Subject: Overhead gantry handler for opening fibre bales

We service and rebuild the opening lines of spinning mills, and build most of the equipment that we install. We now need an overhead gantry handler that bites layers off pressed fibre bales with a gripper and drops them on an opener's feed table. We expect to install twelve a year.

Three bales and the feed table stand in one line, at 1.1 m from middle to middle. The gripper must serve all four places and move 0.6 m across the line. Bales are up to 1.5 m high and are taken down evenly to the last 100 mm. A bite weighs up to 30 kg, and tearing it free takes up to 600 N more. We need a bite every 40 s from the farthest bale, two shifts a day.

The machine must fit a floor area of 6 by 3 m under a 3.7 m ceiling. Nothing may hang from the building. Floors are concrete, up to 8 mm out of level. Fork trucks set the bales down from one long side, so 3.3 m there must stay free of posts. The whole machine may weigh 2 t.

Mills give us 400 V three-phase with 3.6 kW to spare, and air at 6 bar. We supply the control cabinet with its inverters and safety relay, and the fence. Please bring all connections to one point, and fit an emergency stop with two channels.

The air is full of lint. No grease or oil may reach the fibre. If power or air fails, the gripper must stay up and must neither drop its bite nor close.

Our own fitters look after these machines for years, so wear parts must be items that any dealer stocks. Price matters, but a stopped line costs a mill more: aim for the middle of the market.

# The design

## What the bales ask for

Four places at 1.1 m need 3.3 m of travel. The teeth must clear 1.5 m and reach down to 100 mm. A bite and its tearing pull load the jaws with 30 × 9.81 + 600 = 894 N. Moving masses are estimates: head 55 kg, scissor 100 kg, trolley 230 kg, bridge 155 kg. With a bite, the trolley moves 415 kg and the bridge 570 kg.

## Getting down 1.7 m under a low ceiling

| Lift | At the brief's limits | Result |
|---|---|---|
| Head on free ropes | At 0.8 m/s² it leans 0.8/9.81, or 180 mm on 2.2 m of rope | Misses its place |
| Rigid mast | Stands 1.7 m above a trolley at 2.5 m | Hits the ceiling |
| Two-stage telescope | 1.7/2 + 0.3 = 1.15 m closed, so it fits | Long open slides collect lint |
| Three-stage scissor | Folds to 557 mm between end pivots | Chosen |

The arms are 1,060 mm between end pivots and swing from 10 to 45 degrees, which gives 1,705 mm of lift. One end of each outer stage is fixed, so the head moves straight; the other ends roll on 6203 bearings.

Head, bite and the scissor's share, some 42 kg, weigh 1,250 N at the head. A screw drawing the top slider would need 3 × 1,250 × cot 10° = 21 kN when folded. A rope on the top crossing needs at most 6.3 × 1,250 = 7.9 kN. The rope wins.

## Arms and pins

At the hoist's rated pull, 2 kN at the head, a top arm bends with 1.25 × 2,000 × 1.06 × cos 10° / 2 = 1.3 kN m. Solid 70 × 20 mm steel sees 85 MPa across its 28 mm bore, plus 13 MPa along the arm. A welded 60 × 20 × 4 mm tube there would see about 270 MPa, and 410 MPa at peak torque, above the yield of S355. Lower down the moment is 0.78 kN m or less, and that tube sees 180 MPa. It won't yield, but it will tire: tearing a bite off a full bale puts 150 MPa on its welds, and class 80 welds stand that 2 million × (80/150)³ = 300,000 times, or 210 two-shift days at a bite every 40 s. Solid or heavier arms must replace the tubes.

The middle crossing puts 3 × 2,000 × cot 10° / 2 = 17 kN on each bush, or 34 MPa on 25 × 20 mm. The bushes are PTFE-lined and run dry. Their 25 mm pins see 260 MPa, and 390 MPa at peak, so they are 42CrMo4.

## Posts, runways and bridge

Two columns a row, 4.2 m apart, leave the loading side open. A third would block it. The wheels run inside 140 mm channels, which bend at 3.7 kN m / 86 cm³ = 43 MPa with the trolley at one side.

No tie crosses between the rows. If the trolley hits its buffers at full speed, 72 J over 16 mm gives a peak of 9 kN across one runway. With the bridge beside a column, that bends a 300 mm column with 6 mm walls by 3 mm; a 200 mm column would bend 11 mm. At half speed, with the motor still pushing, 6 kN leaves 2 and 7 mm, and the opposite tyres stand only 6 mm from their flange's edge. Walls of 10 mm would add 450 kg and break the mass limit.

With the bridge at mid-span, 9 kN could also bend a runway sideways to its yield: 4.5 kN × 1.39 m / 18.2 cm³ = 340 MPa, on top of the load's 43. The trolley's inverter therefore holds it to half speed, 295 mm/s: the blow falls to 4.5 kN, and with twice the motor's peak push of 0.74 kN comes to 6 kN, or 340 × 6 / 9 + 43 = 270 MPa. Yet 6 kN also bends the runway 47 mm sideways on hinged ends, or 10 mm on clamped ones, past the tyres' 6 mm: a stiffer runway, or a catch that keeps the tyres on it, has to be worked out. Crossing 0.6 m takes 2.4 s, within the bridge's run.

If an end switch of the bridge fails with the trolley at one side, the 400 kg on two wheels put up to 400 × 0.57² / 2 = 65 J into one buffer, and the motors push on with up to 1,550 N. A buffer of 40 × 30 mm, as on the trolley, is rated for 40 J. The bridge's are 63 × 50 mm, for 160 J: one gives 19 mm, takes 65 + 1,550 × 0.019 = 94 J and pushes back with 10 kN. That bends the runway's cap with 10 kN × 81.5 mm = 815 N m, or 290 MPa across the bolt holes in its 12 mm plate; 10 mm would see 410 MPa, above the yield of S355.

M16 screws in welded nuts lift each foot by up to 12 mm before grouting. Shims from 0 to 8 mm set the gauge.

## Force on each axis

| Axis | Needed | Motor and gear | What carries it |
|---|---|---|---|
| Bridge | 570 × 0.8 + 2% rolling = 570 N | Two 0.37 kW, 15:1, at 60 Hz: 2 × 2.15 × 15 × 0.8 / 0.05 = 1,030 N | Driven tyres grip with about 1,400 N |
| Trolley | 415 × 0.8 + 2% rolling = 410 N | One 0.37 kW, 15:1: 490 N | Driven tyres grip with about 900 N |
| Lift | 1,250 + 600 = 1,850 N | 1.5 kW, 224:1: 10.1 × 224 × 0.6 / 0.112 = 12.1 kN of rope, 1,920 N at the top | 10 mm rope breaks at 87 kN |
| Each jaw | 447 N × 0.126 m = 56 N m | 1,057 N × 0.08 × cos 30° = 73 N m | 12 mm crank pin |

The bridge runs at 570 mm/s. Two full runs take 15 s, lowering and lifting 9 s, the jaws 2 s and the dip at the table 3 s: 29 s in all. At half that speed the cycle would take 42 s.

A bridge wheel carries about 200 kg on a tyre rated for 300 kg. Its outer 6305 bearing takes 3.7 kN of a static 11.6 kN. The drum is 224 mm across, 22 rope diameters, to spare the rope over two shifts.

A stop on each jaw tube meets the head's apron at both ends of the 60 degree swing. Without it, a jaw whose cylinder is off could swing 28 degrees too far and strike the bulkhead with its last tooth. At the cylinder's peak of 84 N m the stop presses on the apron's edge with 84 / 0.026 = 3.2 kN, or 67 MPa on 6 × 8 mm.

## Holding a bite without power

The hoist's spring brake gives 16 N m. The load asks for 7,900 × 0.112 / 224 = 4 N m. Piloted check valves on the head shut the air into both jaw cylinders, so the jaws neither open nor bite until it leaks. The stop station acts through the customer's safety relay, which also vents the supply through a dump valve.

## Pieces for twelve machines a year

No tooling pays at this volume, so shapes come from stock sections, flat blanks and plain bores.

| Pieces | Material | Process and what it asks |
|---|---|---|
| Columns, girders | S235 | Sawn hollow section, welded end plates |
| Runways | S355 | Sawn channel, drilled, one length |
| Carriages, trolley panels | S235, 5 mm | Laser and fold; inside radius of one thickness |
| Top arms | S355, 20 mm | Laser, then reamed |
| Lower arms | S355 | Sawn tube, laser-cut eyes, turned sleeves; reamed after welding |
| Scissor pins, drum shaft | 42CrMo4 | Turned |
| Drum, wheels, axles | C45 | Turned; keyways broached, key seats milled |
| Axle blocks, outriggers | S355 | Sawn flat bar, bored |
| Head frame | S235 | Sawn and laser-cut, welded |
| Jaw tubes, cranks, jaw stops | S355 | Sawn tube, laser-cut plate, reamed when welded |
| Teeth | Stainless 304, 5 mm | Laser, bend, polish, so that fibre does not cling |
| Guide shoes | Acetal | Cut from 20 mm sheet and drilled |

Gearmotors, sealed bearings, bushes, press-on tyres, buffers, cylinders, valves, switches and energy chains are bought.

## Cables over three moving levels

Everything starts at one near column, with a connector box and the air's dump valve under it. A duct and tray lead to an energy chain of 100 mm radius for the bridge; a second of 75 mm feeds the trolley. Motor cables are 10 mm thick, so neither chain bends them under 7.5 diameters. Two coiled lines take air and signals to the head.

## Building and reaching it

Weld and ream the arms, wipe the oil film off the bright pins, then stack the scissor. Fit hoist, drum and scissor to the rear trolley panel and close it with the front panel. Add wheels, girders and carriages. Erect the columns and runways, roll the bridge in from the open end, fit that end's caps and hang the head. The distribution board is reached through a window in the rear panel.

## Check against the brief

| Target | Verdict |
|---|---|
| 3.3 m along, 0.6 m across | Met: 3.80 and 0.68 m |
| Bales from 1.5 m down to 100 mm | Met with a second bite 50 mm to the side: open teeth reach from 1,743 to 38 mm, but closed ones stop at about 130 mm |
| 30 kg, plus 600 N to tear | To be tested: rated torque leaves 670 N for tearing at the top of the lift, before friction in the bushes; peak torque leaves 1,630 N |
| Bite every 40 s | 29 s calculated, without the crawl near the ends; to be tested |
| Two shifts | Missed by the welded lower arms; rope and bush life to be tested |
| 6 × 3 m, 3.7 m high | Met: 5.45 × 2.57 × 3.3 m |
| Nothing hung from the building | Met: four columns of its own. Their anchors must hold 6 × 2.8 / 0.37 / 2 = 23 kN each; whether the floor can is to be asked |
| 8 mm floor error | Met: 12 mm |
| 3.3 m open side | Met on the far side: 3.75 m between feet, 3.54 m between brackets |
| 2 t | Estimated at 1.7 t; to be weighed |
| 3.6 kW, 400 V; air at 6 bar | Voltage and air met; motors give 2.6 kW at their shafts, input to be measured. All at once they would draw some 3.5 kW, and the 24 V side 0.24 kW: too much, so the controls must never run hoist and travel together |
| One connection point, two-channel stop | Met |
| Holds without power or air | Missed in part, and to be tested: the brake holds four times the load, but the air shut into the jaw cylinders can leak away. Each cylinder needs a rod lock that a spring shuts when air fails; its room under the trolley has to be worked out |
| No grease or oil on fibre | Missed in part, and to be tested: joints are dry or sealed, the rope is ordered without grease and the bright pins are wiped free of oil, but the gearboxes' lip seals need inspection. Each gearbox needs a drip tray, as inspection finds a leak too late; the trolley's gearbox clears the girder by only 4.5 mm, so the shape of its tray has to be worked out |
| Stocked wear parts | Missed in part: bearings, bushes, tyres and buffers are stock, but the guide shoes are cut to order and the rope needs a swaged end. Stock track rollers must take over the guiding, so that the shoes only sweep lint off the track, and a wedge socket must replace the swaged end; the rollers' room in the runways and the socket's below the drum have to be checked |
| Air full of lint | Not shown: bearings are sealed, but the motors' fans draw lint in; cooling is to be tested and a cleaning interval set |
| Middle price | Not costed; due before release |

Weak spots, all still open:

- One rope carries the head, so nobody may stand below it. The trolley needs a latch that holds the folded head without the rope, and the customer's fence must admit nobody until it is shut or the head is down; the latch's way past the folded scissor is still to be found.
- The scissor is only 124 mm wide over its arms, so sway across the line must be calculated and tested.
- The runways are open channels loaded off their web; their twist at mid-span must be worked out, then measured.
- At the far end the trolley has 20 mm free, of which the buffers use 11 mm at half speed, or 17 mm if the inverter's limit fails too. They would then take 72 + 740 × 0.017 = 85 J, above their 80 J, so larger ones must be fitted into that room.

The model below doesn't have the latch, rod locks, drip trays, track rollers, wedge socket, stronger lower arms, larger trolley buffers and stiffer runways or catches yet. It stays unreleased until it has them.

design.py (build123d, millimetres) builds the pieces and their assembly, and ends with product, the parts list, where each made piece names the folder of its shop programs. Its other words: bodies: what moves as one, the first standing still; joins: how the copies of a body hold; joints: a tree, each at 0 in the pose drawn; stops: copies that meet at the end of a range; loops: pins that close a linkage; couples: gears, screws, belts and cables; followers: pushed along until they touch; cables: drawn only; order: each copy with the way it comes from, and how far; show: about six seconds of the product at work; stands: false if it is held, hung or bolted down; mounted: what a wall, door or bench holds; carries: the load of its use; yearly: how many are made in a year; spec: the ratings, loads, sizes and flows of such a product; drives: what moves each axis; tools: tool points with their payload. Part 1 of 5:

FILE: design.py
"""Overhead bale plucker: runways, bridge, trolley, hanging scissor lift and a toothed gripper."""

import math
from collections import defaultdict

from build123d import *


X, Y, Z = Vector(1, 0, 0), Vector(0, 1, 0), Vector(0, 0, 1)
LOW, HIGH = (Align.CENTER, Align.CENTER, Align.MIN), (Align.CENTER, Align.CENTER, Align.MAX)

# ---- Standard parts
PITCH = {3: 0.5, 4: 0.7, 5: 0.8, 6: 1, 8: 1.25, 10: 1.5, 12: 1.75, 16: 2}
CLEAR = {3: 3.4, 4: 4.5, 5: 5.5, 6: 6.6, 8: 9, 10: 11, 12: 13.5, 16: 18}
HEX_HEAD = {6: (10, 4), 8: (13, 5.3), 10: (16, 6.4), 12: (18, 7.5), 16: (24, 10)}  # ISO 4017: flats, height
SOCKET_HEAD = {3: (5.5, 3, 2.5), 4: (7, 4, 3), 6: (10, 6, 5), 8: (13, 8, 6), 10: (16, 10, 8)}  # ISO 4762: across, height, key
BUTTON_HEAD = {4: (7.6, 2.2, 2.5), 5: (9.5, 2.75, 3), 6: (10.5, 3.3, 4), 8: (14, 4.4, 5), 10: (17.5, 5.5, 6)}  # ISO 7380
NUT = {6: (10, 5.2), 8: (13, 6.8), 10: (16, 8.4), 16: (24, 14.8)}  # ISO 4032
WASHER_D, WASHER_T = 30, 2.5  # ISO 7093 M10
WASHER_M8, WASHER_M12 = (16, 8.4, 1.6), (24, 13, 2.5)  # ISO 7089
AXLE_D, BEARING_D, BEARING_W, BEARING_RING = 25, 47, 12, 32  # 6005
BEARING_SEAT = BEARING_D - 0.01  # M7; both rings are tight, so the bearings have C3 clearance
HUB_BEARING_D, HUB_BEARING_W, HUB_BEARING_RING = 62, 17, 37  # 6305
DRUM_BEARING_BORE, DRUM_BEARING_D, DRUM_BEARING_W, DRUM_BEARING_RING = 30, 62, 25, 38  # 22206, sealed
ROLLER_BORE, ROLLER_D, ROLLER_W = 17, 40, 12  # 6203
PIN_D, BUSH_D, BUSH_L, BUSH_FLANGE, BUSH_WALL = 25, 28, 21.5, 35, 1.5
SHIM_T = 2  # DIN 988, 25 x 35
JOURNAL_D, JOURNAL_BUSH_D = 20, 23
KEYS = {25: (8, 7, 4, 3.3), 60: (18, 11, 7, 4.4), 70: (20, 12, 7.5, 4.9)}  # DIN 6885 by shaft: width, height, depth in the shaft, depth in the hub
LEAD = 0.5  # chamfer at the mouth of a seat
EDGE_BREAK = 0.3  # chamfer on the cut edges of the large plates and panels; it is in their programs, not in their solids
RUN, SLIP, TIGHT, TYRE_FIT, DRUM_FIT = 0.05, 0.03, 0.01, 0.06, 0.06  # off the shaft in a bush and in a hub; on the shaft in a bearing, a tyre's steel band and the drum
RIVET_NUT, LUG_T, EARTH_D = (13, 1.5, 9, 13.5), 1.7, 5  # M6, as set: head, its height, body, its length; ring terminal and wire of 6 mm2

# ---- Columns and runways. "Out" is measured along y from the middle of the bridge.
BRIDGE_Y = -260
COLUMN, COLUMN_WALL, COLUMN_H = 300, 6, 3300
COLUMN_X = {1: -1175, -1: -1255}  # first column of the far and of the near row
BAY = 4200  # to the second column of a row
FOOT, FOOT_T, ANCHORS, CAP_T = 450, 15, 370, 3
JACKS, JACK_L = [(-195, 0), (195, 0), (0, -195), (0, 195)], 40  # M16 screws that set a column plumb and to height before it is grouted
# UPE 140. Its web of 5 is as thick as the flanges here, and its root radii of 12 are left out; wheels and shoes keep clear of both
RUNWAY_H, RUNWAY_W, RUNWAY_T, RUNWAY_Z, RUNWAY_OUT = 140, 65, 9, 2795, 793
RUNWAY_UNDER = RUNWAY_Z - RUNWAY_H / 2
RUNWAY_ENDS = {"long": 640, "short": 560}  # from a column to the cap beyond it
RUNWAY_CAP, RUNWAY_CAP_T, RUNWAY_CAP_R, RUNWAY_CAP_BOLTS = (110, 135), 12, 20, (65, 115)  # its legs across and along the runway
WEB_SCREW_X, WEB_SCREW_Z = (22, 108), 25
LEDGE, LEDGE_SCREWS = (330, 28, 16), (42, 140)
GAUGE_SHIM = (260, 100, 4)  # changed for a thicker or thinner one, from 0 to 8, to set the gauge
FACE_OUT = RUNWAY_OUT + GAUGE_SHIM[2]
FACE_W, FACE_Z, BRACKET_T = 380, (2650, 2865), 12
BACK_W, BACK_Z, COLUMN_OUT = 660, (2320, 2750), 910
GUSSET_T, GUSSET_X, GUSSET_LEAN, GUSSET_Z = 10, 170, 6, 2750
CLEAT, CLEAT_TOP, CLEAT_ROOM = (60, 40, 12), 2730, 12  # takes a bracket's load, so that the tie rods need not hold it by friction
TIE_X, TIE_Z, TIE_L = 297, (2420, 2680), 360
CLAMP_H, CLAMP_W, CLAMP_T = 100, 50, 6
TRAY_W, TRAY_H, TRAY_T, TRAY_X, TRAY_OUT = 75, 100, 1.5, (-960, 2725), RUNWAY_OUT + 39.5
TRAY_BOLTS = [(-247, -26), (-186, -26), (557, -26)]
STRAP_X, STRAP_W, STRAP_L, STRAP_T = (-400, -30, 2690), 60, 130, 4
DUCT_X, DUCT_W, DUCT_D, DUCT_R, DUCT_TURN, DUCT_DROP, DUCT_SCREWS = -885, 75, 60, 130, 55, 125, 50
DUCT_SEAMS, DUCT_DOMES, DUCT_DOME_D = (97, 275), 13, 9  # joints along its middle; the screws on each side of a joint
DUCT_WAYS, DUCT_WAY_D = 16, 25
CHAIN_H, CHAIN_FLOOR, CHAIN_PITCH, CHAIN_SCREWS = 35, 5, 46, (12, 34)  # both energy chains
# Width outside and inside, radius, fixed end, and the bend, which moves half as far as what the chain feeds
RUNWAY_CHAIN = dict(width=54, room=38, r=100, fixed=650, bend=1236)
GIRDER_CHAIN = dict(width=38, room=25, r=75, fixed=-345, bend=210)
MOTOR_CABLE_D, CONTROL_CABLE_D = 10, 12  # the chains bend them at 7.5 diameters or more
CHAIN_Z = [RUNWAY_UNDER + TRAY_T + CHAIN_H / 2 + rise for rise in (0, 2 * RUNWAY_CHAIN["r"])]
BASE_BOX, BASE_BOX_TOP, BASE_BOX_SCREWS = (200, 240, 140), 2190, (160, 200)
SOCKET_X, BASE_TERMINALS, BRIDGE_TERMINALS, TERMINAL_PLATE = 45, 50, (150, 108, 60), 2
MOTOR_SOCKETS = {"Bridge": (30, 60), "Trolley": (64, 110), "Hoist": (98, 160)}  # depth in the base box, and the angle of the key that codes it
DUMP_AT, DUMP_BODY, DUMP_SCREWS, DUMP_PLATE_T = (-70, 1780), (56, 70, 60), 74, 4
BASE_EARTH_DEPTH, BASE_EARTH_Z, LID_SCREW_IN = 30, 1830, 7
STOP_STATION, STOP_STATION_AT, STOP_STATION_SCREWS = (72, 72, 56), (35, 1450), 48
TRAY_BEACON_X, TRAY_BEACON_Z, TRAY_BEACON_SCREWS, TRAY_BEACON_WAY = 790, 50, 76, (625, 20)
LAMP_BASE, LAMP_BRACKET_T, LAMP_BRACKET_FOOT = 96, 2, 55
FLAG, FLAG_PAST = (280, 14, 10), 20  # it slows an axis from 260 before the buffer, which takes 220, and stays seen beyond it; the beam under it is out of the sensor's reach
SENSORS, SENSOR_GAP = {-1: (70, -17), 1: (89, 17)}, 2  # one for each end, each over a track of its own: its place from the plate's screws
SIDE_PLATE_W, SIDE_PLATE_T, SIDE_PLATE_HEEL, SIDE_PLATE_SCREWS = 60, 12, 20, 15
RELIEF_X, RELIEF_W, RELIEF_DEPTH = 50, 56, 7  # under the nose of a sensor plate, where the flags pass
BUFFER_D, BUFFER_H, BUFFER_STUD = 40, 30, 23  # each takes 40 J in a stroke of 16
BRIDGE_BUFFER, PAD = (63, 50), (65, 65, 10)  # across and height; each takes 160 J in a stroke of 25

# ---- Bridge
CARRIAGE_OUT, CARRIAGE_X, CARRIAGE_Z, CARRIAGE_W, CARRIAGE_T = 720, (-713, 767), (2500, 2870), 60, 5
GIRDER_X, GIRDER_W, GIRDER_H, GIRDER_T = 655, 80, 180, 4
GIRDER_Z = CARRIAGE_Z[0] + CARRIAGE_T + GIRDER_H / 2
PLUG_T = 12  # the plate in a girder's end stands half out of it, clear of the carriage's bend
PLUG_PLAY = (1, 2)  # across and upright, in the raw bore of the tube
GIRDER_L = 2 * (CARRIAGE_OUT - CARRIAGE_T) - PLUG_T
PORT_D, PORT_Z = 45, (-40, 27)
GIRDER_WAY, GIRDER_WAY_Z = GIRDER_L / 2 - 25, 2630
GIRDER_BOLT_X, GIRDER_BOLT_Z, FOOT_BOLT_IN = 26, (-72, 60), 32
BRIDGE_WHEEL_X, BRIDGE_WHEEL_D, BRIDGE_WHEEL_W, BRIDGE_WHEEL_OUT, BRIDGE_HUB_D = (-455, 455), 100, 36, 14, 75
BRIDGE_MOTOR_DIP = {-1: 0, 1: 38}  # the far motor hangs down, clear of the trolley's hoist
TORQUE_ARM_TURN = {-1: 0, 1: 180}  # on its gear case, so that each post's screw runs between the runway's flanges
TYRE_BAND, TYRE_SINK = 3, 0.5  # a tyre's steel band, and how far a bridge tyre gives under its load
BRIDGE_WHEEL_Z = RUNWAY_UNDER + RUNWAY_T + BRIDGE_WHEEL_D / 2 - TYRE_SINK
RECESS_D, RECESS = 36, 10  # sinks an axle's end screw into its wheel
HOUSING_D, HOUSING_L, HOUSING_FLANGE, HOUSING_FLANGE_T, HOUSING_BOLTS = 74, 72, 116, 11, 98
HUB_SEAT_L, HUB_SHOULDER_D = 4 * HUB_BEARING_W, 54
SEAT_L, SHOULDER_D, COLLAR_D = 3 * BEARING_W, 40, 31
SHOE_X, SHOE_T, SHOE_PLAY, SHOE_NOSE, SHOE_NOTCH = (-685, 745), 20, 2, 40, (24, 20)
STOP, STOP_T, STOP_X, STOP_Z = (65, 35, 95), 20, 570, 2623
GUTTER, GUTTER_T, GUTTER_X, GUTTER_Y = (42, 36), 1.5, 718, (-915, 260)
GUTTER_SEAM, GUTTER_BOLTS = -797, (-860, -765)
HANGER_Y, HANGER_W, HANGER_T, HANGER_X, HANGER_H = (GUTTER_BOLTS[0], -130), 60, 3, (668, 746), 40
LOOP_BRACKET_Y, LOOP_BRACKET, LOOP_BRACKET_T = -365, (92, 80, 20), 20
GUTTER_UNDER, BUNDLE_D = GIRDER_Z - GIRDER_H / 2 - RIVET_NUT[1], 28  # the trolley's three cables and its hose
GUTTER_Z = [GUTTER_UNDER + GUTTER_T + CHAIN_H / 2 + rise for rise in (0, 2 * GIRDER_CHAIN["r"])]
BEACON_X, BEACON_IN, BEACON_PLATE, BEACON_SCREWS, BEACON_PLATE_SCREWS = 43, 32, (210, 56, 3), 80, 180
LABEL_AT, LABEL, LABEL_SCREWS = (13, 2683), (97, 24, 2), 36
BRIDGE_BOX = (220, 180, 90)
EYE_X, EARTH_AT = (-524, 572), (740, 2633)
TOW_X, TOW_W, TOW_T, TOW_REACH, TOW_SCREWS, TOW_SCREW_IN = -200, 100, 4, 135, 30, 36
TOW_RISE, CHAIN_END_X = CHAIN_Z[1] + CHAIN_H / 2 - CARRIAGE_Z[1], TOW_X - TOW_W / 2
SENSOR_D, SENSOR_L, BRIDGE_SENSOR_X = 12, 50, 170
SENSOR_NUT = (17, 6)  # welded on the sensor plate: flats, height

# ---- Gearmotors, as sold. The output turns about z, the motor lies along x at the centre distance.
TRAVEL_GEAR = dict(centres=50, bore=25, width=92, side=60, below=58, above=84, neck=80, boss=100, face=46, pilot=0, bolts=85, count=4, thread=8, motor=136, length=150, cowl=115, box=76, box_out=108, ratio=15)
HOIST_GEAR = dict(centres=125, bore=60, width=160, side=118, below=118, above=175, neck=150, boss=200, face=105, pilot=130, bolts=165, count=8, thread=12, motor=174, length=215, cowl=135, box=98, box_out=-134, ratio=224)
PILOT_H, MOTOR_SOCKET, SIGNAL_SOCKET = 4, (23, 20), (12, 12)  # M23 and M12, keyed: across, length
TORQUE_T, TORQUE_EYE, POST_D = 6, (123, -32.5), 30

# ---- Trolley
PANEL_X, PANEL_Y, PANEL_Z, PANEL_T, PANEL_LIP, REAR_PANEL_TOP = 590, 90, (2490, 2810), 5, 24, 2865
INNER_Y = PANEL_Y - PANEL_T
END_X, END_T, END_Z, END_SCREW_Z = 570, 15, (2502, 2800), (2594, 2652)
EDGE_X = END_X + END_T / 2
TROLLEY_WHEEL_D, TROLLEY_HUB_D, TROLLEY_FLANGE, TROLLEY_TREAD = 125, 100, (149, 8), (614, 650)  # the flange reaches below the girder's corner radius
AXLE_Z, AXLE_Y = GIRDER_Z + GIRDER_H / 2 + TROLLEY_WHEEL_D / 2, 123
REAR_AXLE_Y, OUTRIGGER_TAPS, OUTRIGGER_BORE = 280, (591, 140), 14  # behind the hoist, so that the driven front axle carries over half the weight
SHAFT_TUBE = (30, 2)
BLOCK, BLOCK_BOLTS = (90, 60, 40), 34
BLOCK_OUT = EDGE_X + BLOCK[2] / 2
TROLLEY_GEAR_X = 680
RAIL_X, RAIL_H, RAIL_T, RAIL_GROOVE = (-END_X, 30), 100, 20, 11
GROOVE_FLOOR_Y = INNER_Y - RAIL_T + RAIL_GROOVE
RAIL_SCREWS = [(-466 + 97.5 * i, 38) for i in range(5)] + [(x, -13) for x in (-552, -461, -319, -177, -34)]
SPARE_HOLES = [(8, 2588), (41, 2588)]
HOOK_LEGS, HOOK_T, HOOK_Y, HOOK_GAP, HOOK_SCREWS = (50, 85), 20, (-65.5, -40.5), 1.5, (38, 70)
LIFT_STOP_X, LIFT_STOP, LIFT_STOP_SCREWS, LIFT_BUFFER_Y = -26, (50, 40, 47), 14, 44  # the top arms meet its buffers 27 mm above the top of the lift
ROLLER_POCKET = (44, 14, 5)
PIVOT_BLOCK, PIVOT_SCREWS = (100, 70), 20
DRUM_X, DRUM_Z, DRUM_R, ROPE_D, DRUM_RIM = -88, 2755, 112, 10, 125  # the drum is 22.4 ropes across
DRUM_Y = dict(hub=-45, flange=-30, barrel=-20, end=72)  # where each part of it begins
DRUM_SEAT_D, DRUM_HUB_D, DRUM_COLLAR_D, GROOVE_R, GROOVE_DEPTH, GROOVE_PITCH = 70, 110, 80, 5.3, 4, 14
GROOVES = [i * GROOVE_PITCH for i in range(4)]
DRUM_ROOT = DRUM_R - ROPE_D / 2
DRUM_LAND = DRUM_ROOT + GROOVE_DEPTH
CROSSOVER_R, CROSSOVER_Y = 106, (GROOVES[0] - 8, GROOVES[-1] + 8)  # a flat, on which the rope steps from groove to groove
LIFT_RATIO = 6.15  # the rope leans, so the head moves 5.2 times as far at the bottom and 6.3 at the top
ROPE_CLAMPS, ROPE_CLAMP_W, ROPE_CLAMP_TOP, ROPE_CLAMP_SCREW_Y = (50, 80, 110), 25, 128, 56
GUARD_R, GUARD_ANGLE, GUARD_D = 130, 240, 20
FRONT_HOUSING, FRONT_HOUSING_BOLTS = (100, 100, 30), 70
CAM_R, CAM_CREST, CAM_RAMP, CAM_T, CAM_SCREW_R, CAM_SCREWS = (70, 143), 8, 18, 6, 92, 9
CAM_ANGLES = (-4, 258)  # the upper and the lower limit trip about 10 mm beyond the ends of the lift
HOIST_Y = PANEL_Y + HOIST_GEAR["face"]
HOOD_X, HOOD_Y, HOOD_TOP, HOOD_T, HOOD_WALLS = (-210, 605), (PANEL_Y, 300), 2990, 2, dict(front=170, rear=150, left=140, right=140)
HOOD_SCREW_X, HOOD_SCREW_Z, HOOD_GLAND = (-188, 60, 310, 560), 2850, (421, 2914)
SWITCH_W, SWITCH_T, SWITCH_Z, SWITCH_BOLT_Z, SWITCH_Y, SWITCH_SCREWS = 70, 4, 2895, 2787, -22, 14
LEVER_AT, LEVER_ROLLER, LEVER_CLEAR = (-41, 20), 22, 2
# Two more switches round the drum: the angle of the roller, the radius under it, y of the switch, and whether it is turned end for end.
DRUM_SWITCHES = {"Lower": (180, DRUM_RIM + LEVER_CLEAR, -44, True), "Slack": (35, DRUM_R + ROPE_D / 2 + 0.5, 6, False)}
SWITCH_ARM_W, SWITCH_FOOT, SWITCH_FOOT_BOLT = 56, 40, 26
IO_AT, IO_SCREWS, IO_BOX, BOARD, STANDOFF = (461, 2683), (66, 31), (134, 104, 45), (110, 80, 1.6), 16
BOX_WALL, BOARD_HOLE, CLINCH_HOLE, IO_ENTRY, IO_ENTRY_DEPTH = 3, 4.3, 8.75, 35, 31
IO_WINDOW = (150, 116)  # in the rear panel: the board's lid, fuse and plugs are reached through it
FEED, COIL_WAY, HOIST_WAY, WAY_D = (42, 2710), (420, 2595), (491, 2790), 36  # cable ways in the right end plate and the rear panel
TROLLEY_EARTH = (270, 2690)
COIL_AT, COIL_R, COIL_D, COIL_TURNS, COIL_TOP, COIL_PLATE_T, COIL_SCREW_Z, COIL_SCREWS = (420, 122), 21, 6, 25, 2470, 4, 2530, 25

# ---- Scissor
ARM, TILT, STAGES, FIXED_X, TOP_Z = 1060, 29, 3, 497, 2550
SPREAD, STAGE = ARM * math.cos(math.radians(TILT)), ARM * math.sin(math.radians(TILT))
SLIDER_X, CROSS_X, HEAD_Z = FIXED_X - SPREAD, FIXED_X - SPREAD / 2, TOP_Z - STAGES * STAGE
WIDE, NARROW, ARM_T, EYE_L = 70, 60, 20, 40
ARM_WALL = 4
OUTER_Y, INNER_GAP = 42, 36.5  # inside faces of the outer arms; between the inner arms
PIN_END_D, INNER_SLEEVE, OUTER_SLEEVE, TIE, TIE_AT = 20, 36, 30, 40, 265
CAP_D, CAP_THICK, SHAFT_CAP_T = 50, 4, 8
SADDLE, SADDLE_BELOW, SADDLE_ABOVE, CROSSHEAD_H, YOKE_BOLTS, FERRULE = (80, 35), 75, 20, 38, 28, (20, 40)  # the yoke of two square blocks

# ---- Head; heights count from the bottom pivots
FRAME_Z, HEAD_RAIL_Y, HEAD_RAIL, HEAD_RAIL_T = (-90, -40), 45, (30, 50), 2.5
BAR_X, BAR, BAR_Y = (-523, 607), (30, 50), 162
UPRIGHT_TOP, UPRIGHT_BOLTS = 28, (14, -12)
BULKHEAD_X, BULKHEAD_T, BULKHEAD_Y, BULKHEAD_TOP = 522, 8, 88, 38
SPINE_W, LUG_R = 40, 30
GUIDE_X, GUIDE_Y, GUIDE_H, GUIDE_T, GUIDE_PLAY, SIDE_PLAY = (-616, 32), 104, 66, 8, 0.2, 1
STRIP, STRIP_SCREW_X = (12, 14), (-589, -457, -325, -193, -61, 6)
STRIP_Z = ROLLER_D / 2 + GUIDE_PLAY + STRIP[0] / 2
APRON_T, APRON_BOTTOM, RIB_T = 6, -98, 10
JAW_Y, JAW_Z, JAW_D, JAW_BLOCK, JAW_BLOCK_SCREWS = 135, -123, 30, (55, 20, 55), 19
JAW_X = (BAR_X[0] + JAW_BLOCK[1] / 2 + 2, BAR_X[1] - JAW_BLOCK[1] / 2 - 2)
TEETH, TOOTH_X, TOOTH_PITCH, TOOTH_W, TOOTH_T = 8, -443, 139, 90, 5
TOOTH_ROOT, TOOTH_TIP, TOOTH_BEND, TOOTH_TIP_W = 65, 58, 35, 50  # the tips lie in the bale
CRANK_R, CRANK_T, CRANK_GAP, CLEVIS_PIN, SWING = 80, 8, 23, 12, 60
CRANK_PIN_GRIP = CRANK_GAP + 2 * CRANK_T + 1  # from head to clip, with end play over the welded and painted cranks
CYLINDER_X, CYLINDER, CYLINDER_L, CYLINDER_BOLTS, ROD_D, STROKE = 567, 65.5, 125, 46.5, 16, 80  # ISO 21287, bore 50
CYLINDER_Y = JAW_Y - CRANK_R * math.cos(math.radians(SWING / 2))
CRANK_Z = JAW_Z - CRANK_R * math.sin(math.radians(SWING / 2))
ROD_EYE_L, ROD_EYE_D, ROD_STUD, ROD_PITCH, POST_T = 60, 22, 22, 1.25, 20
CLEVIS_H, CLEVIS_T, CLEVIS_GAP, CLEVIS_W = 27, 11, 32, 60  # ISO 15552 MP2
ROD_END_Z = CRANK_Z + ROD_EYE_L
CYLINDER_TOP = ROD_END_Z + STROKE + 8 + CYLINDER_L
HINGE_Z = CYLINDER_TOP + CLEVIS_H
VALVE_PLATE_X, VALVE_PLATE_Y, VALVE_PLATE_T, VALVE_AT, VALVE_H, VALVE_SCREWS = (200, 458), (32, 142), 4, (290, 92), 41, 30
BALE_SENSOR, BALE_SENSOR_Z, BALE_SENSOR_SCREWS = (42, 20, 38), -68, 24
VALVE_OUTLETS, VALVE_PORT_Z, TUBE_Y, TUBE_Z, PORTS = (-36, -12, 12, 36), 14, 25, (-52, -68), (8, CYLINDER_L - 9)

GLANDS = {32: (38, 28, 21), 12: (15, 18, 6)}  # by thread: flats, height, bore
FITTING_HOLE = 12.5  # passes an M12 gland or bulkhead fitting after coating

# ---- Rubber grommets: hole, sheet, and the place and diameter of each cable that they seal and grip.
GROMMETS = {
    "Girder": (25, GIRDER_T), "Carriage": (14, CARRIAGE_T + BEACON_PLATE[2], (0, 0, 6)), "Tray": (14, TRAY_T, (0, 0, 5)), "Panel": (WAY_D, PANEL_T), "Bundle": (BUNDLE_D + 4, END_T),
    "Feed": (50, BOX_WALL, (-9, 0, MOTOR_CABLE_D), (6, -6, CONTROL_CABLE_D), (4, 13, 5), (13, 8, 5)),
    "Motor": (50, BOX_WALL, (8, -10, MOTOR_CABLE_D), (10, 8, 6), (-14, 8, MOTOR_CABLE_D), (-4, 8, 6)),
    "Trolley": (32, BOX_WALL, (4, 0, 10), (-8, 0, EARTH_D)),
    "Control": (18, BOX_WALL, (0, 0, 10)), "Pair": (18, BOX_WALL, (-4, 0, 6), (4, 0, 6)), "Lead": (18, BOX_WALL, (0, 0, 6)),
    "Switch": (22, BOX_WALL, (-4, -2, 5), (4, -2, 5), (0, 4, 5)),
}

BRIDGE_RANGE = [COLUMN_X[-1] - RUNWAY_ENDS["short"] + BRIDGE_BUFFER[1] + PAD[2] - CARRIAGE_X[0], COLUMN_X[-1] + BAY + RUNWAY_ENDS["long"] - BRIDGE_BUFFER[1] - PAD[2] - CARRIAGE_X[1]]
TROLLEY_RANGE, LIFT_RANGE = [-600, 80], [-720, 985]


# ======== Features that many pieces share ========

def at(origin=(0, 0, 0), z=Z, x=None):
    """A place whose z and x point the given ways."""
    return Plane(origin, x or (Y if abs(Vector(z).X) > 0.9 else X), z).location


def mid(pair):
    return (pair[0] + pair[1]) / 2


def span(pair):
    return pair[1] - pair[0]


def both(*values):
    return [s * v for v in values for s in (-1, 1)]


def polar(r, degrees):
    return r * math.cos(math.radians(degrees)), r * math.sin(math.radians(degrees))


def bolt_circle(d, count=4):
    return [polar(d / 2, 360 * (i + 0.5) / count) for i in range(count)]


def round_drum(r, degrees, y):
    """A point so far from the drum's axis; seen from the front, the angle counts from +x toward +z."""
    x, z = polar(r, degrees)
    return Vector(DRUM_X + x, y, DRUM_Z + z)


def block(x, y, z, mode=Mode.ADD):
    """A box between the limits x, y and z."""
    with Locations((mid(x), mid(y), mid(z))):
        Box(abs(span(x)), abs(span(y)), abs(span(z)), mode=mode)


def rod(start, along, d, length, mode=Mode.ADD):
    with Locations(at(start, along)):
        Cylinder(d / 2, length, align=LOW, mode=mode)


def holes(points, along, d, depth):
    with Locations(*[at(p, along) for p in points]):
        Cylinder(d / 2, depth, align=LOW, mode=Mode.SUBTRACT)


def seat(mouth, along, d, depth):
    """An H7 bore with its lead-in."""
    holes([mouth], along, d, depth)
    with Locations(at(mouth, along)):
        Cone(d / 2 + LEAD, d / 2 - LEAD, 2 * LEAD, align=LOW, mode=Mode.SUBTRACT)


def taps(points, along, d, depth, pitch=None):
    """Blind threads, drilled three pitches deeper."""
    pitch = pitch or PITCH[d]
    core, deep = d - pitch, depth + 3 * pitch
    holes(points, along, d, depth)
    holes(points, along, core, deep)
    with Locations(*[at(Vector(p) + along * deep, along) for p in points]):
        Cone(core / 2, 0, 0.3 * core, align=LOW, mode=Mode.SUBTRACT)


def pierce(points, d):
    """Round holes in the sketch at hand."""
    with Locations(*points):
        Circle(d / 2, mode=Mode.SUBTRACT)


def outline(points, radius=0):
    with BuildSketch() as sketch:
        with BuildLine():
            Polyline(*points, close=True)
        make_face()
        if radius:
            fillet(sketch.vertices(), radius)
    return sketch.sketch


def folded(path, t, radius=None):
    """Section of a folded sheet: the metal lies to the left of the path, and each inside radius is one thickness unless given."""
    path = [Vector(p) for p in path]
    lefts = [Z.cross(b - a).normalized() for a, b in zip(path, path[1:])]
    other = [p + (a + b) * t / (1 + a.dot(b)) for p, a, b in zip(path, lefts[:1] + lefts, lefts + lefts[-1:])]
    with BuildSketch() as sketch:
        add(outline(path + other[::-1]))
        for p, q, a, b in zip(path[1:], other[1:], lefts, lefts[1:]):
            outside, inside = (p, q) if a.cross(b).Z > 0 else (q, p)
            fillet(sketch.vertices().sort_by_distance(inside)[0], radius or t)
            fillet(sketch.vertices().sort_by_distance(outside)[0], (radius or t) + t)
    return sketch.sketch


def lathe(outside, inside=(), lead=0.5):
    """Half section of a turned piece. outside, inside: (diameter, length) from z = 0 up; the four end corners get a lead-in."""
    def side(steps, way):
        z, points = 0, []
        for d, length in steps:
            points += [(d / 2, z), (d / 2, z + length)]
            z += length
        (r0, _), (r1, _) = points[0], points[-1]
        return [(r0 + way * lead, 0), (r0, lead), *points[1:-1], (r1, z - lead), (r1 + way * lead, z)]
    points = side(outside, -1)
    return Plane.XZ * outline(points + (side(inside, 1)[::-1] if inside else [(0, points[-1][1]), (0, 0)]))


def box_section(w, h, wall):
    with BuildSketch() as sketch:
        RectangleRounded(w, h, 2 * wall)
        RectangleRounded(w - 2 * wall, h - 2 * wall, wall, mode=Mode.SUBTRACT)
    return sketch.sketch


def channel_section(w, h, wall):
    """The back lies on y = 0, the legs point to +y."""
    return outline([(-w / 2, 0), (w / 2, 0), (w / 2, h), (w / 2 - wall, h), (w / 2 - wall, wall), (wall - w / 2, wall), (wall - w / 2, h), (-w / 2, h)])


def angle_section(w, h, wall):
    return outline([(0, 0), (w, 0), (w, wall), (wall, wall), (wall, h), (0, h)])


def key_seat(shaft, z, length):
    """Seat for a DIN 6885 A key, on +x."""
    width, _, depth, _ = KEYS[shaft]
    extrude(at((shaft / 2 - depth, 0, z), X, Z) * key_outline(width, length), depth + 1, dir=X, mode=Mode.SUBTRACT)


def key_outline(width, length):
    with BuildSketch() as sketch:
        SlotOverall(length, width)
    return sketch.sketch


def keyway(shaft, z):
    """DIN 6885 keyway through a hub, on +x."""
    width, _, _, depth = KEYS[shaft]
    block((0, shaft / 2 + depth), both(width / 2), z, Mode.SUBTRACT)


# ======== Columns and runways ========

def make_column(bolts=(), thread=0):
    """Stands on z = 0; -y faces the bridge."""
    with BuildPart() as column:
        extrude(box_section(COLUMN, COLUMN, COLUMN_WALL), COLUMN_H - FOOT_T - CAP_T)
        if bolts:
            holes([(x, -COLUMN / 2, z - FOOT_T) for x, z in bolts], Y, thread, COLUMN_WALL)
    return column.part


def make_stop_column():
    x, z = STOP_STATION_AT
    return make_column([(x, z + dz) for dz in both(STOP_STATION_SCREWS / 2)], 4)


def make_supply_column():
    z = BASE_BOX_TOP - BASE_BOX[1] / 2
    return make_column([(x, z + dz) for x in both(BASE_BOX_SCREWS[0] / 2) for dz in both(BASE_BOX_SCREWS[1] / 2)] + [(0, BASE_EARTH_Z)]
                       + [(DUMP_AT[0] + x, DUMP_AT[1]) for x in both(DUMP_SCREWS / 2)], 6)


def make_column_foot():
    with BuildPart() as foot:
        with BuildSketch():
            RectangleRounded(FOOT, FOOT, 20)
            pierce([(x, y) for x in both(ANCHORS / 2) for y in both(ANCHORS / 2)], 22)  # M20 floor anchors
            pierce(JACKS, CLEAR[16])
            pierce([(0, 0)], 60)  # vent
        extrude(amount=FOOT_T)
    return foot.part


def make_column_cap():
    with BuildPart() as cap:
        with BuildSketch():
            RectangleRounded(COLUMN - COLUMN_WALL, COLUMN - COLUMN_WALL, 1.5 * COLUMN_WALL)
        extrude(amount=CAP_T)
    return cap.part


def make_bracket_back():
    with BuildPart() as plate:
        with BuildSketch():
            with Locations((0, mid(BACK_Z))):
                RectangleRounded(BACK_W, span(BACK_Z), 8)
            pierce([(x, z) for x in both(TIE_X) for z in TIE_Z], CLEAR[16])
            with Locations((0, CLEAT_TOP)):  # hangs on the cleat, with room for its weld
                RectangleRounded(CLEAT[0] + 2 * CLEAT_ROOM, CLEAT[1] + CLEAT_ROOM, 5, align=(Align.CENTER, Align.MAX), mode=Mode.SUBTRACT)
        extrude(amount=BRACKET_T)
    return plate.part


def make_bracket_face():
    with BuildPart() as plate:
        with BuildSketch():
            with Locations((0, mid(FACE_Z))):
                RectangleRounded(FACE_W, span(FACE_Z), 8)
            pierce([(x, RUNWAY_Z + z) for x in both(*WEB_SCREW_X) for z in both(WEB_SCREW_Z)], 10)
            pierce([(x, RUNWAY_UNDER - LEDGE[1] / 2) for x in both(*LEDGE_SCREWS)], 8)
        extrude(amount=BRACKET_T)
    return plate.part


def make_runway_ledge():
    """The runway's heel stands on it."""
    with BuildPart() as ledge:
        with BuildSketch():
            RectangleRounded(*LEDGE[:2], 2)
            pierce([(x, 0) for x in both(*LEDGE_SCREWS)], CLEAR[8])
        extrude(amount=LEDGE[2])
    return ledge.part


def make_gauge_shim():
    """Its slots are open below, so that it drops in behind a runway whose screws are only slackened."""
    with BuildPart() as shim:
        with BuildSketch():
            RectangleRounded(*GAUGE_SHIM[:2], 4)
            for x in both(*WEB_SCREW_X):
                SlotCenterPoint((x, -WEB_SCREW_Z), (x, WEB_SCREW_Z), CLEAR[10], mode=Mode.SUBTRACT)
        extrude(amount=GAUGE_SHIM[2])
    return shim.part


def make_bracket_gusset():
    """x runs from the face plate to the back plate; y = 0 is the top of the back plate."""
    reach = COLUMN_OUT - FACE_OUT - 2 * BRACKET_T
    with BuildPart() as gusset:
        extrude(outline([(0, 100), (0, -90), (reach - 12, -340), (reach - 12, -420), (reach, -420), (reach, -10), (20, 100)]), GUSSET_T / 2, both=True)
    return gusset.part


def make_clamp_bar():
    with BuildPart() as bar:
        extrude(Plane.YZ * channel_section(CLAMP_H, CLAMP_W, CLAMP_T), BACK_W / 2, both=True)
        holes([(x, 0, 0) for x in both(TIE_X)], Z, CLEAR[16], CLAMP_T)
    return bar.part


def make_runway():
    """One length, which runs on past both columns. The web's back lies on z = 0."""
    caps = (-BAY / 2 - RUNWAY_ENDS["short"], BAY / 2 + RUNWAY_ENDS["long"])
    with BuildPart() as runway:
        extrude(Plane.YZ.offset(caps[0] + RUNWAY_CAP_R) * channel_section(RUNWAY_H, RUNWAY_W, RUNWAY_T), span(caps) - 2 * RUNWAY_CAP_R, dir=X)
        screws = [column + x for column in both(BAY / 2) for x in both(*WEB_SCREW_X)] + [cap - math.copysign(x, cap) for cap in caps for x in RUNWAY_CAP_BOLTS]
        holes([(x, y, 0) for x in screws for y in both(WEB_SCREW_Z)], Z, CLEAR[10], RUNWAY_T)
    return runway.part


def make_runway_cap():
    """Holds a buffer in line with the carriage's web. The buffer stands on x = 0, the runway's back lies on y = 0."""
    (across, along), t = RUNWAY_CAP, RUNWAY_CAP_T
    with BuildPart() as cap:
        extrude(folded([(-along, -t), (t, -t), (t, across)], t, RUNWAY_CAP_R), RUNWAY_H / 2, both=True)
        holes([(0, RUNWAY_OUT - CARRIAGE_OUT + CARRIAGE_T / 2, 0)], X, CLEAR[10], t)
        holes([(-x, 0, z) for x in RUNWAY_CAP_BOLTS for z in both(WEB_SCREW_Z)], -Y, CLEAR[10], t)
    return cap.part


def make_block(w, h, t):
    with BuildPart() as piece:
        with BuildSketch():
            RectangleRounded(w, h, 3)
        extrude(amount=t)
    return piece.part


def make_flag():
    return make_block(*FLAG)


def make_cleat():
    return make_block(*CLEAT)


def make_buffer_pad():
    return make_block(*PAD)


def make_tray_strap():
    with BuildPart() as strap:
        with BuildSketch():
            with Locations((0, (STRAP_L - TRAY_W) / 2)):
                RectangleRounded(STRAP_W, STRAP_L, 4)
            pierce([(x, 0) for x in both(STRAP_W / 4)], CLEAR[6])
        extrude(amount=STRAP_T)
    return strap.part


def make_runway_tray():
    with BuildPart() as tray:
        extrude(Plane.YZ.offset(TRAY_X[0]) * channel_section(TRAY_W, TRAY_H, TRAY_T), span(TRAY_X), dir=X)
        screws = [x + dx for x in STRAP_X for dx in both(STRAP_W / 4)] + [DUCT_X + dx for dx in both(DUCT_SCREWS)] + [RUNWAY_CHAIN["fixed"] + dx for dx in CHAIN_SCREWS]
        holes([(x, 0, 0) for x in screws] + [(x, y, 0) for x, y in TRAY_BOLTS], Z, CLEAR[6], TRAY_T)
        holes([(DUCT_X + x, 0, 0) for x in both(DUCT_WAYS)], Z, DUCT_WAY_D, TRAY_T)
        holes([(TRAY_BEACON_X + x, -TRAY_W / 2, TRAY_BEACON_Z) for x in both(TRAY_BEACON_SCREWS / 2)], Y, CLEAR[6], TRAY_T)
        holes([(TRAY_BEACON_WAY[0], -TRAY_W / 2, TRAY_BEACON_WAY[1])], Y, GROMMETS["Tray"][0], TRAY_T)  # for the beacon's lead
    return tray.part


def make_lamp_bracket():
    """y = 0 and z = 0 are the side and the underside of the tray."""
    t = LAMP_BRACKET_T
    with BuildPart() as bracket:
        extrude(Plane.YZ * folded([(-t, TRAY_BEACON_Z + LAMP_BASE / 2), (-t, -2 * t), (LAMP_BRACKET_FOOT, -2 * t)], t), LAMP_BASE / 2, both=True)
        holes([(x, -t, TRAY_BEACON_Z) for x in both(TRAY_BEACON_SCREWS / 2)], Y, CLEAR[6], t)
    return bracket.part


# ======== Bridge ========

def bridge_drive_place(side, y):
    """On the axle of a left wheel; x runs along its motor."""
    x, z = polar(1, -BRIDGE_MOTOR_DIP[side])
    return at((BRIDGE_WHEEL_X[0], y, BRIDGE_WHEEL_Z), Y, (x, 0, z))


def torque_post(side, y):
    """Where the eye of a bridge motor's torque arm lies."""
    return (bridge_drive_place(side, y) * Rot(0, 0, TORQUE_ARM_TURN[side]) * Pos(TORQUE_EYE)).position


def make_carriage(side):
    """The web's outer face lies on y = 0 and looks to side * y."""
    with BuildPart() as carriage:
        w, (z0, z1) = -side * CARRIAGE_W, CARRIAGE_Z
        section = folded([(w, z0), (0, z0), (0, z1), (w, z1)][::side], CARRIAGE_T)
        extrude(Plane.YZ.offset(CARRIAGE_X[0]) * section, span(CARRIAGE_X), dir=X)

        def web(points, d):
            holes([(x, 0, z) for x, z in points], Y * -side, d, CARRIAGE_T)

        def flange(points, z, d):
            holes([(x, -side * inward, z) for x, inward in points], Z, d, CARRIAGE_T)

        web([(x, GIRDER_Z + z) for x in both(GIRDER_X) for z in PORT_Z], PORT_D)
        web([(x + dx, GIRDER_Z + z) for x in both(GIRDER_X) for dx in both(GIRDER_BOLT_X) for z in GIRDER_BOLT_Z], CLEAR[10])
        web([(x, BRIDGE_WHEEL_Z) for x in BRIDGE_WHEEL_X], HUB_SHOULDER_D)
        web([(x + dx, BRIDGE_WHEEL_Z + dz) for x in BRIDGE_WHEEL_X for dx, dz in bolt_circle(HOUSING_BOLTS)], CLEAR[8])
        post = torque_post(side, 0)
        web([(post.X, post.Z)], CLEAR[10])
        web([(x, RUNWAY_Z + z) for x in SHOE_X for z in both(WEB_SCREW_Z)], CLEAR[8])
        flange([(x + dx, FOOT_BOLT_IN) for x in both(GIRDER_X) for dx in both(GIRDER_BOLT_X - 4)], z0, CLEAR[8])
        if side < 0:
            web([(LABEL_AT[0] + x, LABEL_AT[1]) for x in both(LABEL_SCREWS / 2)], CLEAR[6])
            web([EARTH_AT], CLEAR[10])
            flange([(x, FOOT_BOLT_IN) for x in EYE_X], z0, CLEAR[8])
            flange([(BEACON_X + x, BEACON_IN) for x in both(BEACON_SCREWS / 2, BEACON_PLATE_SCREWS / 2)], z0, 5)
            flange([(BEACON_X, BEACON_IN)], z0, GROMMETS["Carriage"][0])
            flange([(TOW_X + x, TOW_SCREW_IN) for x in both(TOW_SCREWS)], z1 - CARRIAGE_T, CLEAR[8])
            flange([(BRIDGE_SENSOR_X + x, TOW_SCREW_IN) for x in both(SIDE_PLATE_SCREWS)], z1 - CARRIAGE_T, CLEAR[6])
    return carriage.part


def make_near_carriage():
    return make_carriage(-1)


def make_far_carriage():
    return make_carriage(1)


RIVET_NUT_Y = [y + dy for y in HANGER_Y for dy in both(HANGER_W / 4)] + [LOOP_BRACKET_Y]


def make_girder(side):
    with BuildPart() as girder:
        extrude(Plane.XZ * box_section(GIRDER_W, GIRDER_H, GIRDER_T), GIRDER_L / 2, both=True)
        holes([(x, y, -GIRDER_H / 2) for x in both(GIRDER_BOLT_X - 4) for y in both(CARRIAGE_OUT - FOOT_BOLT_IN)], Z, CLEAR[8], GIRDER_T)
        if side > 0:
            holes([(HANGER_X[0] + 10 - GIRDER_X, y - BRIDGE_Y, -GIRDER_H / 2) for y in RIVET_NUT_Y], Z, RIVET_NUT[2], GIRDER_T)
        else:
            holes([(GIRDER_W / 2, y, GIRDER_WAY_Z - GIRDER_Z) for y in both(GIRDER_WAY)], -X, GROMMETS["Girder"][0], GIRDER_T)  # the far motor's cables
    return girder.part


def make_left_girder():
    return make_girder(-1)


def make_right_girder():
    return make_girder(1)


def make_girder_plug():
    """Its +x edge lies on the wall that guides the trolley, so that the tube's width doesn't change the gauge."""
    with BuildPart() as plug:
        with BuildSketch():
            with Locations((PLUG_PLAY[0] / 2, 0)):
                RectangleRounded(GIRDER_W - 2 * GIRDER_T - PLUG_PLAY[0], GIRDER_H - 2 * GIRDER_T - PLUG_PLAY[1], GIRDER_T)
            pierce([(0, z) for z in PORT_Z], PORT_D)
            pierce([(x, z) for x in both(GIRDER_BOLT_X) for z in GIRDER_BOLT_Z], 10)
        extrude(amount=PLUG_T)
    return plug.part


def make_trolley_stop():
    """A gusset on the girder's side; the buffer stands on y = 0."""
    reach, nose, foot = STOP
    with BuildPart() as stop:
        extrude(outline([(0, 0), (reach, 0), (reach, nose), (0, foot)], 2), STOP_T / 2, both=True)
        taps([(GIRDER_X - GIRDER_W / 2 - STOP_X, 0, 0)], Y, 8, BUFFER_STUD + 3)
    return stop.part


def make_wheel_housing():
    """H7 seat: two 6305 bearings go in from the flange, and the carriage's web shuts them in."""
    with BuildPart() as housing:
        revolve(lathe([(HOUSING_FLANGE, HOUSING_FLANGE_T), (HOUSING_D, HOUSING_L - HOUSING_FLANGE_T - 3), (HOUSING_D - 6, 3)], [(HUB_BEARING_D, HUB_SEAT_L), (HUB_SHOULDER_D, HOUSING_L - HUB_SEAT_L)]))
        holes([(x, y, 0) for x, y in bolt_circle(HOUSING_BOLTS)], Z, 8, HOUSING_FLANGE_T)
    return housing.part


def make_sleeve(outside, bore, length):
    with BuildPart() as sleeve:
        revolve(lathe([(outside, length)], [(bore, length)], 0.3))
    return sleeve.part


def make_outer_spacer():
    return make_sleeve(BEARING_D - 0.2, SHOULDER_D, BEARING_W)


def make_inner_spacer():
    return make_sleeve(COLLAR_D, AXLE_D + 0.2, BEARING_W)


def make_outer_hub_spacer():
    return make_sleeve(HUB_BEARING_D - 0.2, HUB_SHOULDER_D, HUB_SEAT_L - 2 * HUB_BEARING_W)


def make_inner_hub_spacer():
    return make_sleeve(COLLAR_D + 3, AXLE_D + 0.2, HUB_SEAT_L - 2 * HUB_BEARING_W)


def make_bridge_wheel():
    """The hub of a press-on tyre."""
    with BuildPart() as wheel:
        revolve(lathe([(BRIDGE_HUB_D + TYRE_FIT, BRIDGE_WHEEL_W)], [(AXLE_D, BRIDGE_WHEEL_W - RECESS), (RECESS_D, RECESS)], 1))
        keyway(AXLE_D, (0, BRIDGE_WHEEL_W))
    return wheel.part


def bridge_axle_steps(driven):
    """From the wheel's end inward."""
    return [(AXLE_D - SLIP, BRIDGE_WHEEL_W - RECESS - 0.5), (COLLAR_D, BRIDGE_WHEEL_OUT + CARRIAGE_T), (AXLE_D + TIGHT, HUB_SEAT_L), (AXLE_D - SLIP, BEARING_W - 0.5 + driven * TRAVEL_GEAR["width"])]


def bridge_axle_keys(driven):
    """Middle and length of the wheel's key and of the gearmotor's."""
    steps = [step for _, step in bridge_axle_steps(driven)]
    return [(steps[0] / 2, 20), (sum(steps) - TRAVEL_GEAR["width"] / 2, 40)][:1 + driven]


def make_bridge_axle(driven):
    steps = bridge_axle_steps(driven)
    length = sum(step for _, step in steps)
    with BuildPart() as axle:
        revolve(lathe(steps))
        taps([(0, 0, 0)], Z, 10, 20)
        taps([(0, 0, length)], -Z, 10, 20)
        for key in bridge_axle_keys(driven):
            key_seat(AXLE_D, *key)
    return axle.part


def make_drive_axle():
    return make_bridge_axle(True)


def make_idle_axle():
    return make_bridge_axle(False)


def make_torque_arm():
    with BuildPart() as arm:
        with BuildSketch():
            Circle(TRAVEL_GEAR["boss"] / 2 + 4)
            SlotCenterPoint((TORQUE_EYE[0] / 2, TORQUE_EYE[1] / 2), TORQUE_EYE, 36)
            pierce([(0, 0)], 44)
            pierce(bolt_circle(TRAVEL_GEAR["bolts"]), CLEAR[8])
            pierce([TORQUE_EYE], CLEAR[10])
        extrude(amount=TORQUE_T)
    return arm.part


def make_post(length):
    with BuildPart() as post:
        revolve(lathe([(POST_D, length)]))
        taps([(0, 0, 0)], Z, 10, 20)
        taps([(0, 0, length)], -Z, 10, 20)
    return post.part


def make_short_post():
    return make_post(HUB_SEAT_L + BEARING_W - TORQUE_T)


def make_long_post():
    return make_post(TROLLEY_GEAR_X - TORQUE_T - END_X - END_T)

def make_guide_shoe():
    """Its heel runs along the edge of the runway's lower flange; its nose lies between the flanges, and sweeps the track."""
    heel, half = RUNWAY_OUT - RUNWAY_W - CARRIAGE_OUT - SHOE_PLAY, RUNWAY_H / 2 - RUNWAY_T - SHOE_PLAY
    with BuildPart() as shoe:
        with BuildSketch():
            add(outline([(0, -RUNWAY_H / 2), (heel, -RUNWAY_H / 2), (heel, -half), (SHOE_NOSE, -half), (SHOE_NOSE, half), (0, half)], 2))
            with Locations(*[(SHOE_NOSE, z) for z in both(WEB_SCREW_Z)]):
                RectangleRounded(2 * (SHOE_NOSE - SHOE_NOTCH[1]), SHOE_NOTCH[0], 2, mode=Mode.SUBTRACT)
        extrude(amount=SHOE_T / 2, both=True)
        holes([(0, z, 0) for z in both(WEB_SCREW_Z)], X, CLEAR[8], SHOE_NOTCH[1])
    return shoe.part


def make_gutter(ends, screws):
    with BuildPart() as tray:
        extrude(Plane.YZ.offset(ends[0]) * channel_section(*GUTTER, GUTTER_T), span(ends), dir=X)
        holes([(y, 0, 0) for y in screws], Z, CLEAR[6], GUTTER_T)
    return tray.part


def make_girder_tray():
    return make_gutter((GUTTER_SEAM + 1, GUTTER_Y[1]), [GUTTER_BOLTS[1], LOOP_BRACKET_Y] + [GIRDER_CHAIN["fixed"] + y for y in CHAIN_SCREWS])


def make_girder_tray_end():
    return make_gutter((GUTTER_Y[0], GUTTER_SEAM - 1), GUTTER_BOLTS[:1])


def make_tray_coupler():
    with BuildPart() as coupler:
        with BuildSketch():
            RectangleRounded(span(GUTTER_BOLTS) + 30, GUTTER[0] - 6, 4)
            pierce([(x, 0) for x in both(span(GUTTER_BOLTS) / 2)], CLEAR[6])
        extrude(amount=GUTTER_T)
    return coupler.part


def make_tray_hanger():
    with BuildPart() as hanger:
        extrude(Plane.XZ * folded([(HANGER_X[0], 0), (HANGER_X[1], 0), (HANGER_X[1], HANGER_H)], HANGER_T), HANGER_W / 2, both=True)
        holes([(HANGER_X[0] + 10, y, 0) for y in both(HANGER_W / 4)] + [(GUTTER_X, 0, 0)], Z, CLEAR[6], HANGER_T)
    return hanger.part


def make_loop_bracket():
    """Carries the girder's tray at the fixed end of the trolley's energy chain."""
    with BuildPart() as bracket:
        with BuildSketch() as section:
            add(angle_section(*LOOP_BRACKET))
            fillet(section.vertices(), 2)
        extrude(amount=LOOP_BRACKET_T / 2, both=True)
        holes([(LOOP_BRACKET[0] - 10, 0, 0)], Y, CLEAR[6], LOOP_BRACKET[2])
        holes([(HANGER_X[0] + LOOP_BRACKET[0] - GUTTER_X, 0, 0)], Y, 6, LOOP_BRACKET[2])
    return bracket.part


def make_beacon_plate():
    with BuildPart() as plate:
        with BuildSketch():
            RectangleRounded(*BEACON_PLATE[:2], 6)
            Circle(58)
            pierce([(x, 0) for x in both(BEACON_SCREWS / 2, BEACON_PLATE_SCREWS / 2)], CLEAR[5])
            pierce([(0, 0)], GROMMETS["Carriage"][0])
        extrude(amount=BEACON_PLATE[2])
    return plate.part


def make_rating_plate():
    with BuildPart() as plate:
        with BuildSketch():
            RectangleRounded(*LABEL[:2], 2)
            pierce([(x, 0) for x in both(LABEL_SCREWS / 2)], CLEAR[6])
        extrude(amount=LABEL[2])
    return plate.part


def make_tow_arm():
    """Reaches over the near runway and draws the energy chain along. y = 0 is the carriage's outer face."""
    with BuildPart() as arm:
        extrude(Plane.YZ * folded([(-TOW_REACH, TOW_RISE), (10, TOW_RISE), (10, 0), (CARRIAGE_W - 5, 0)], TOW_T), TOW_W / 2, both=True)
        holes([(x, TOW_SCREW_IN, 0) for x in both(TOW_SCREWS)], Z, CLEAR[8], TOW_T)
        holes([(x - TOW_W / 2, CARRIAGE_OUT - TRAY_OUT, TOW_RISE) for x in CHAIN_SCREWS], Z, CLEAR[6], TOW_T)
    return arm.part


def make_side_plate(spots, d):
    """Reaches out along x from two screws, and has holes of d at the spots."""
    with BuildPart() as plate:
        with BuildSketch():
            with Locations((-SIDE_PLATE_HEEL, 0)):
                RectangleRounded(SIDE_PLATE_HEEL + max(x for x, _ in spots) + 16, SIDE_PLATE_W, 5, align=(Align.MIN, Align.CENTER))
            pierce([(0, y) for y in both(SIDE_PLATE_SCREWS)], CLEAR[6])
            pierce(spots, d)
        extrude(amount=SIDE_PLATE_T)
    return plate.part


def make_sensor_plate():
    with BuildPart() as plate:
        add(make_side_plate(list(SENSORS.values()), FITTING_HOLE))
        block((RELIEF_X, RELIEF_X + RELIEF_W), both(SIDE_PLATE_W / 2), (0, RELIEF_DEPTH), Mode.SUBTRACT)
    return plate.part


def make_tow_plate():
    """Draws the trolley's energy chain along."""
    return make_side_plate([(GUTTER_X - OUTRIGGER_TAPS[0], y - CHAIN_PITCH / 2) for y in CHAIN_SCREWS], CLEAR[6])


# ======== Trolley ========

def panel_holes(side):
    """The holes that both panels have. The rear rail is the front one turned over."""
    def web(points, d):
        holes([(x, side * PANEL_Y, z) for x, z in points], Y * -side, d, PANEL_T)
    web([(x, z) for x in both(EDGE_X) for z in (*END_SCREW_Z, *[AXLE_Z + dz for dz in both(BLOCK_BOLTS)])], CLEAR[8])
    web([(x, TOP_Z - side * z) for x, z in RAIL_SCREWS], CLEAR[8])
    return web


def make_front_panel():
    with BuildPart() as panel:
        z0, z1 = PANEL_Z
        section = folded([(-PANEL_Y - PANEL_LIP, z1 - PANEL_T), (-PANEL_Y, z1 - PANEL_T), (-PANEL_Y, z0), (PANEL_LIP - PANEL_Y, z0)], PANEL_T)
        extrude(Plane.YZ * section, PANEL_X, both=True)
        web = panel_holes(-1)
        web([(DRUM_X + x, DRUM_Z + z) for x in both(FRONT_HOUSING_BOLTS / 2) for z in both(FRONT_HOUSING_BOLTS / 2)], CLEAR[10])
        web([(x, SWITCH_BOLT_Z) for x in both(SWITCH_SCREWS)], CLEAR[6])
        web([(IO_AT[0] + x, IO_AT[1] + z) for x in both(IO_SCREWS[0] / 2) for z in both(IO_SCREWS[1] / 2)], CLEAR[4])
        web(SPARE_HOLES, 6.6)
    return panel.part


def switch_place(kind):
    """Of a switch on the rear panel: z points away from the drum, and the roller lies toward -x."""
    angle, under, y, turned = DRUM_SWITCHES[kind]
    out = round_drum(1, angle, 0) - round_drum(0, angle, 0)
    along = Y.cross(out) * (-1 if turned else 1)
    return at(round_drum(under - LEVER_CLEAR + SWITCH_Z - DRUM_Z - DRUM_RIM, angle, y) - along * DRUM_X, out, along)


def switch_bolts(kind):
    """x and z of the bolts in its arm's foot."""
    spots = [(switch_place(kind) * Pos(x, 0, SWITCH_FOOT_BOLT)).position for x in both(SWITCH_SCREWS)]
    return [(p.X, p.Z) for p in spots]


def make_rear_panel():
    with BuildPart() as panel:
        extrude(Plane.YZ * folded([(PANEL_Y - PANEL_LIP, PANEL_Z[0]), (PANEL_Y, PANEL_Z[0]), (PANEL_Y, REAR_PANEL_TOP)], PANEL_T), PANEL_X, both=True)
        web = panel_holes(1)
        web([(DRUM_X, DRUM_Z)], HOIST_GEAR["pilot"] + 0.2)
        web([(DRUM_X + x, DRUM_Z + z) for x, z in bolt_circle(HOIST_GEAR["bolts"], HOIST_GEAR["count"])], CLEAR[12])
        guard = round_drum(GUARD_R, GUARD_ANGLE, 0)
        web([(guard.X, guard.Z)], CLEAR[10])
        web([(x, HOOD_SCREW_Z) for x in HOOD_SCREW_X] + [TROLLEY_EARTH] + [bolt for kind in DRUM_SWITCHES for bolt in switch_bolts(kind)], CLEAR[6])
        web([(COIL_AT[0] + x, COIL_SCREW_Z) for x in both(COIL_SCREWS)], 5)
        web([COIL_WAY, HOIST_WAY], WAY_D)
        with BuildSketch(Plane(at((IO_AT[0], INNER_Y, IO_AT[1]), Y))):
            RectangleRounded(*IO_WINDOW, 12)
        extrude(amount=PANEL_T, mode=Mode.SUBTRACT)
    return panel.part


HOOK_HEEL = GIRDER_Z - GIRDER_H / 2 - HOOK_GAP - HOOK_T
HOOK_HOLES = [(mid(HOOK_Y), HOOK_HEEL + z) for z in HOOK_SCREWS]


def make_end_plate(side):
    """Flat in y and z of the trolley. Its edges take the panels' screws."""
    with BuildPart() as plate:
        with BuildSketch():
            with Locations((0, mid(END_Z))):
                RectangleRounded(2 * INNER_Y, span(END_Z), 3)
            pierce(HOOK_HOLES, 8)
            if side < 0:
                with Locations((0, END_Z[0])):
                    RectangleRounded(2 * OUTER_Y + 6, 200, 10, mode=Mode.SUBTRACT)  # room for the folded scissor
            else:
                pierce([(y, TOP_Z + z) for y in both(PIVOT_SCREWS) for z in both(PIVOT_SCREWS)], CLEAR[10])
                pierce([(TORQUE_EYE[0] - AXLE_Y, AXLE_Z + TORQUE_EYE[1])], CLEAR[10])
                pierce([FEED], GROMMETS["Bundle"][0])
        extrude(amount=END_T)
        for s in (-1, 1):
            taps([(s * INNER_Y, z, END_T / 2) for z in (*END_SCREW_Z, *[AXLE_Z + dz for dz in both(BLOCK_BOLTS)])], X * -s, 8, 18)
            if side < 0:  # the rollers run on into these while the lift's buffers give
                extrude(at((s * (UPPER_ROLLER_Y + ROLLER_W / 2), TOP_Z, END_T), Z, Y) * key_outline(ROLLER_POCKET[1], ROLLER_POCKET[0]), ROLLER_POCKET[2], dir=-Z, mode=Mode.SUBTRACT)
    return plate.part


def make_left_end_plate():
    return make_end_plate(-1)


def make_right_end_plate():
    return make_end_plate(1)


def make_guide_rail():
    """Its back lies on z = 0; the groove takes a 6203 roller."""
    with BuildPart() as rail:
        block(RAIL_X, both(RAIL_H / 2), (0, RAIL_T))
        block(RAIL_X, both(ROLLER_D / 2 + GUIDE_PLAY), (RAIL_T - RAIL_GROOVE, RAIL_T), Mode.SUBTRACT)
        holes([(x, -z, 0) for x, z in RAIL_SCREWS] + [(LIFT_STOP_X + x, 0, 0) for x in both(LIFT_STOP_SCREWS)], Z, 8, RAIL_T)
    return rail.part
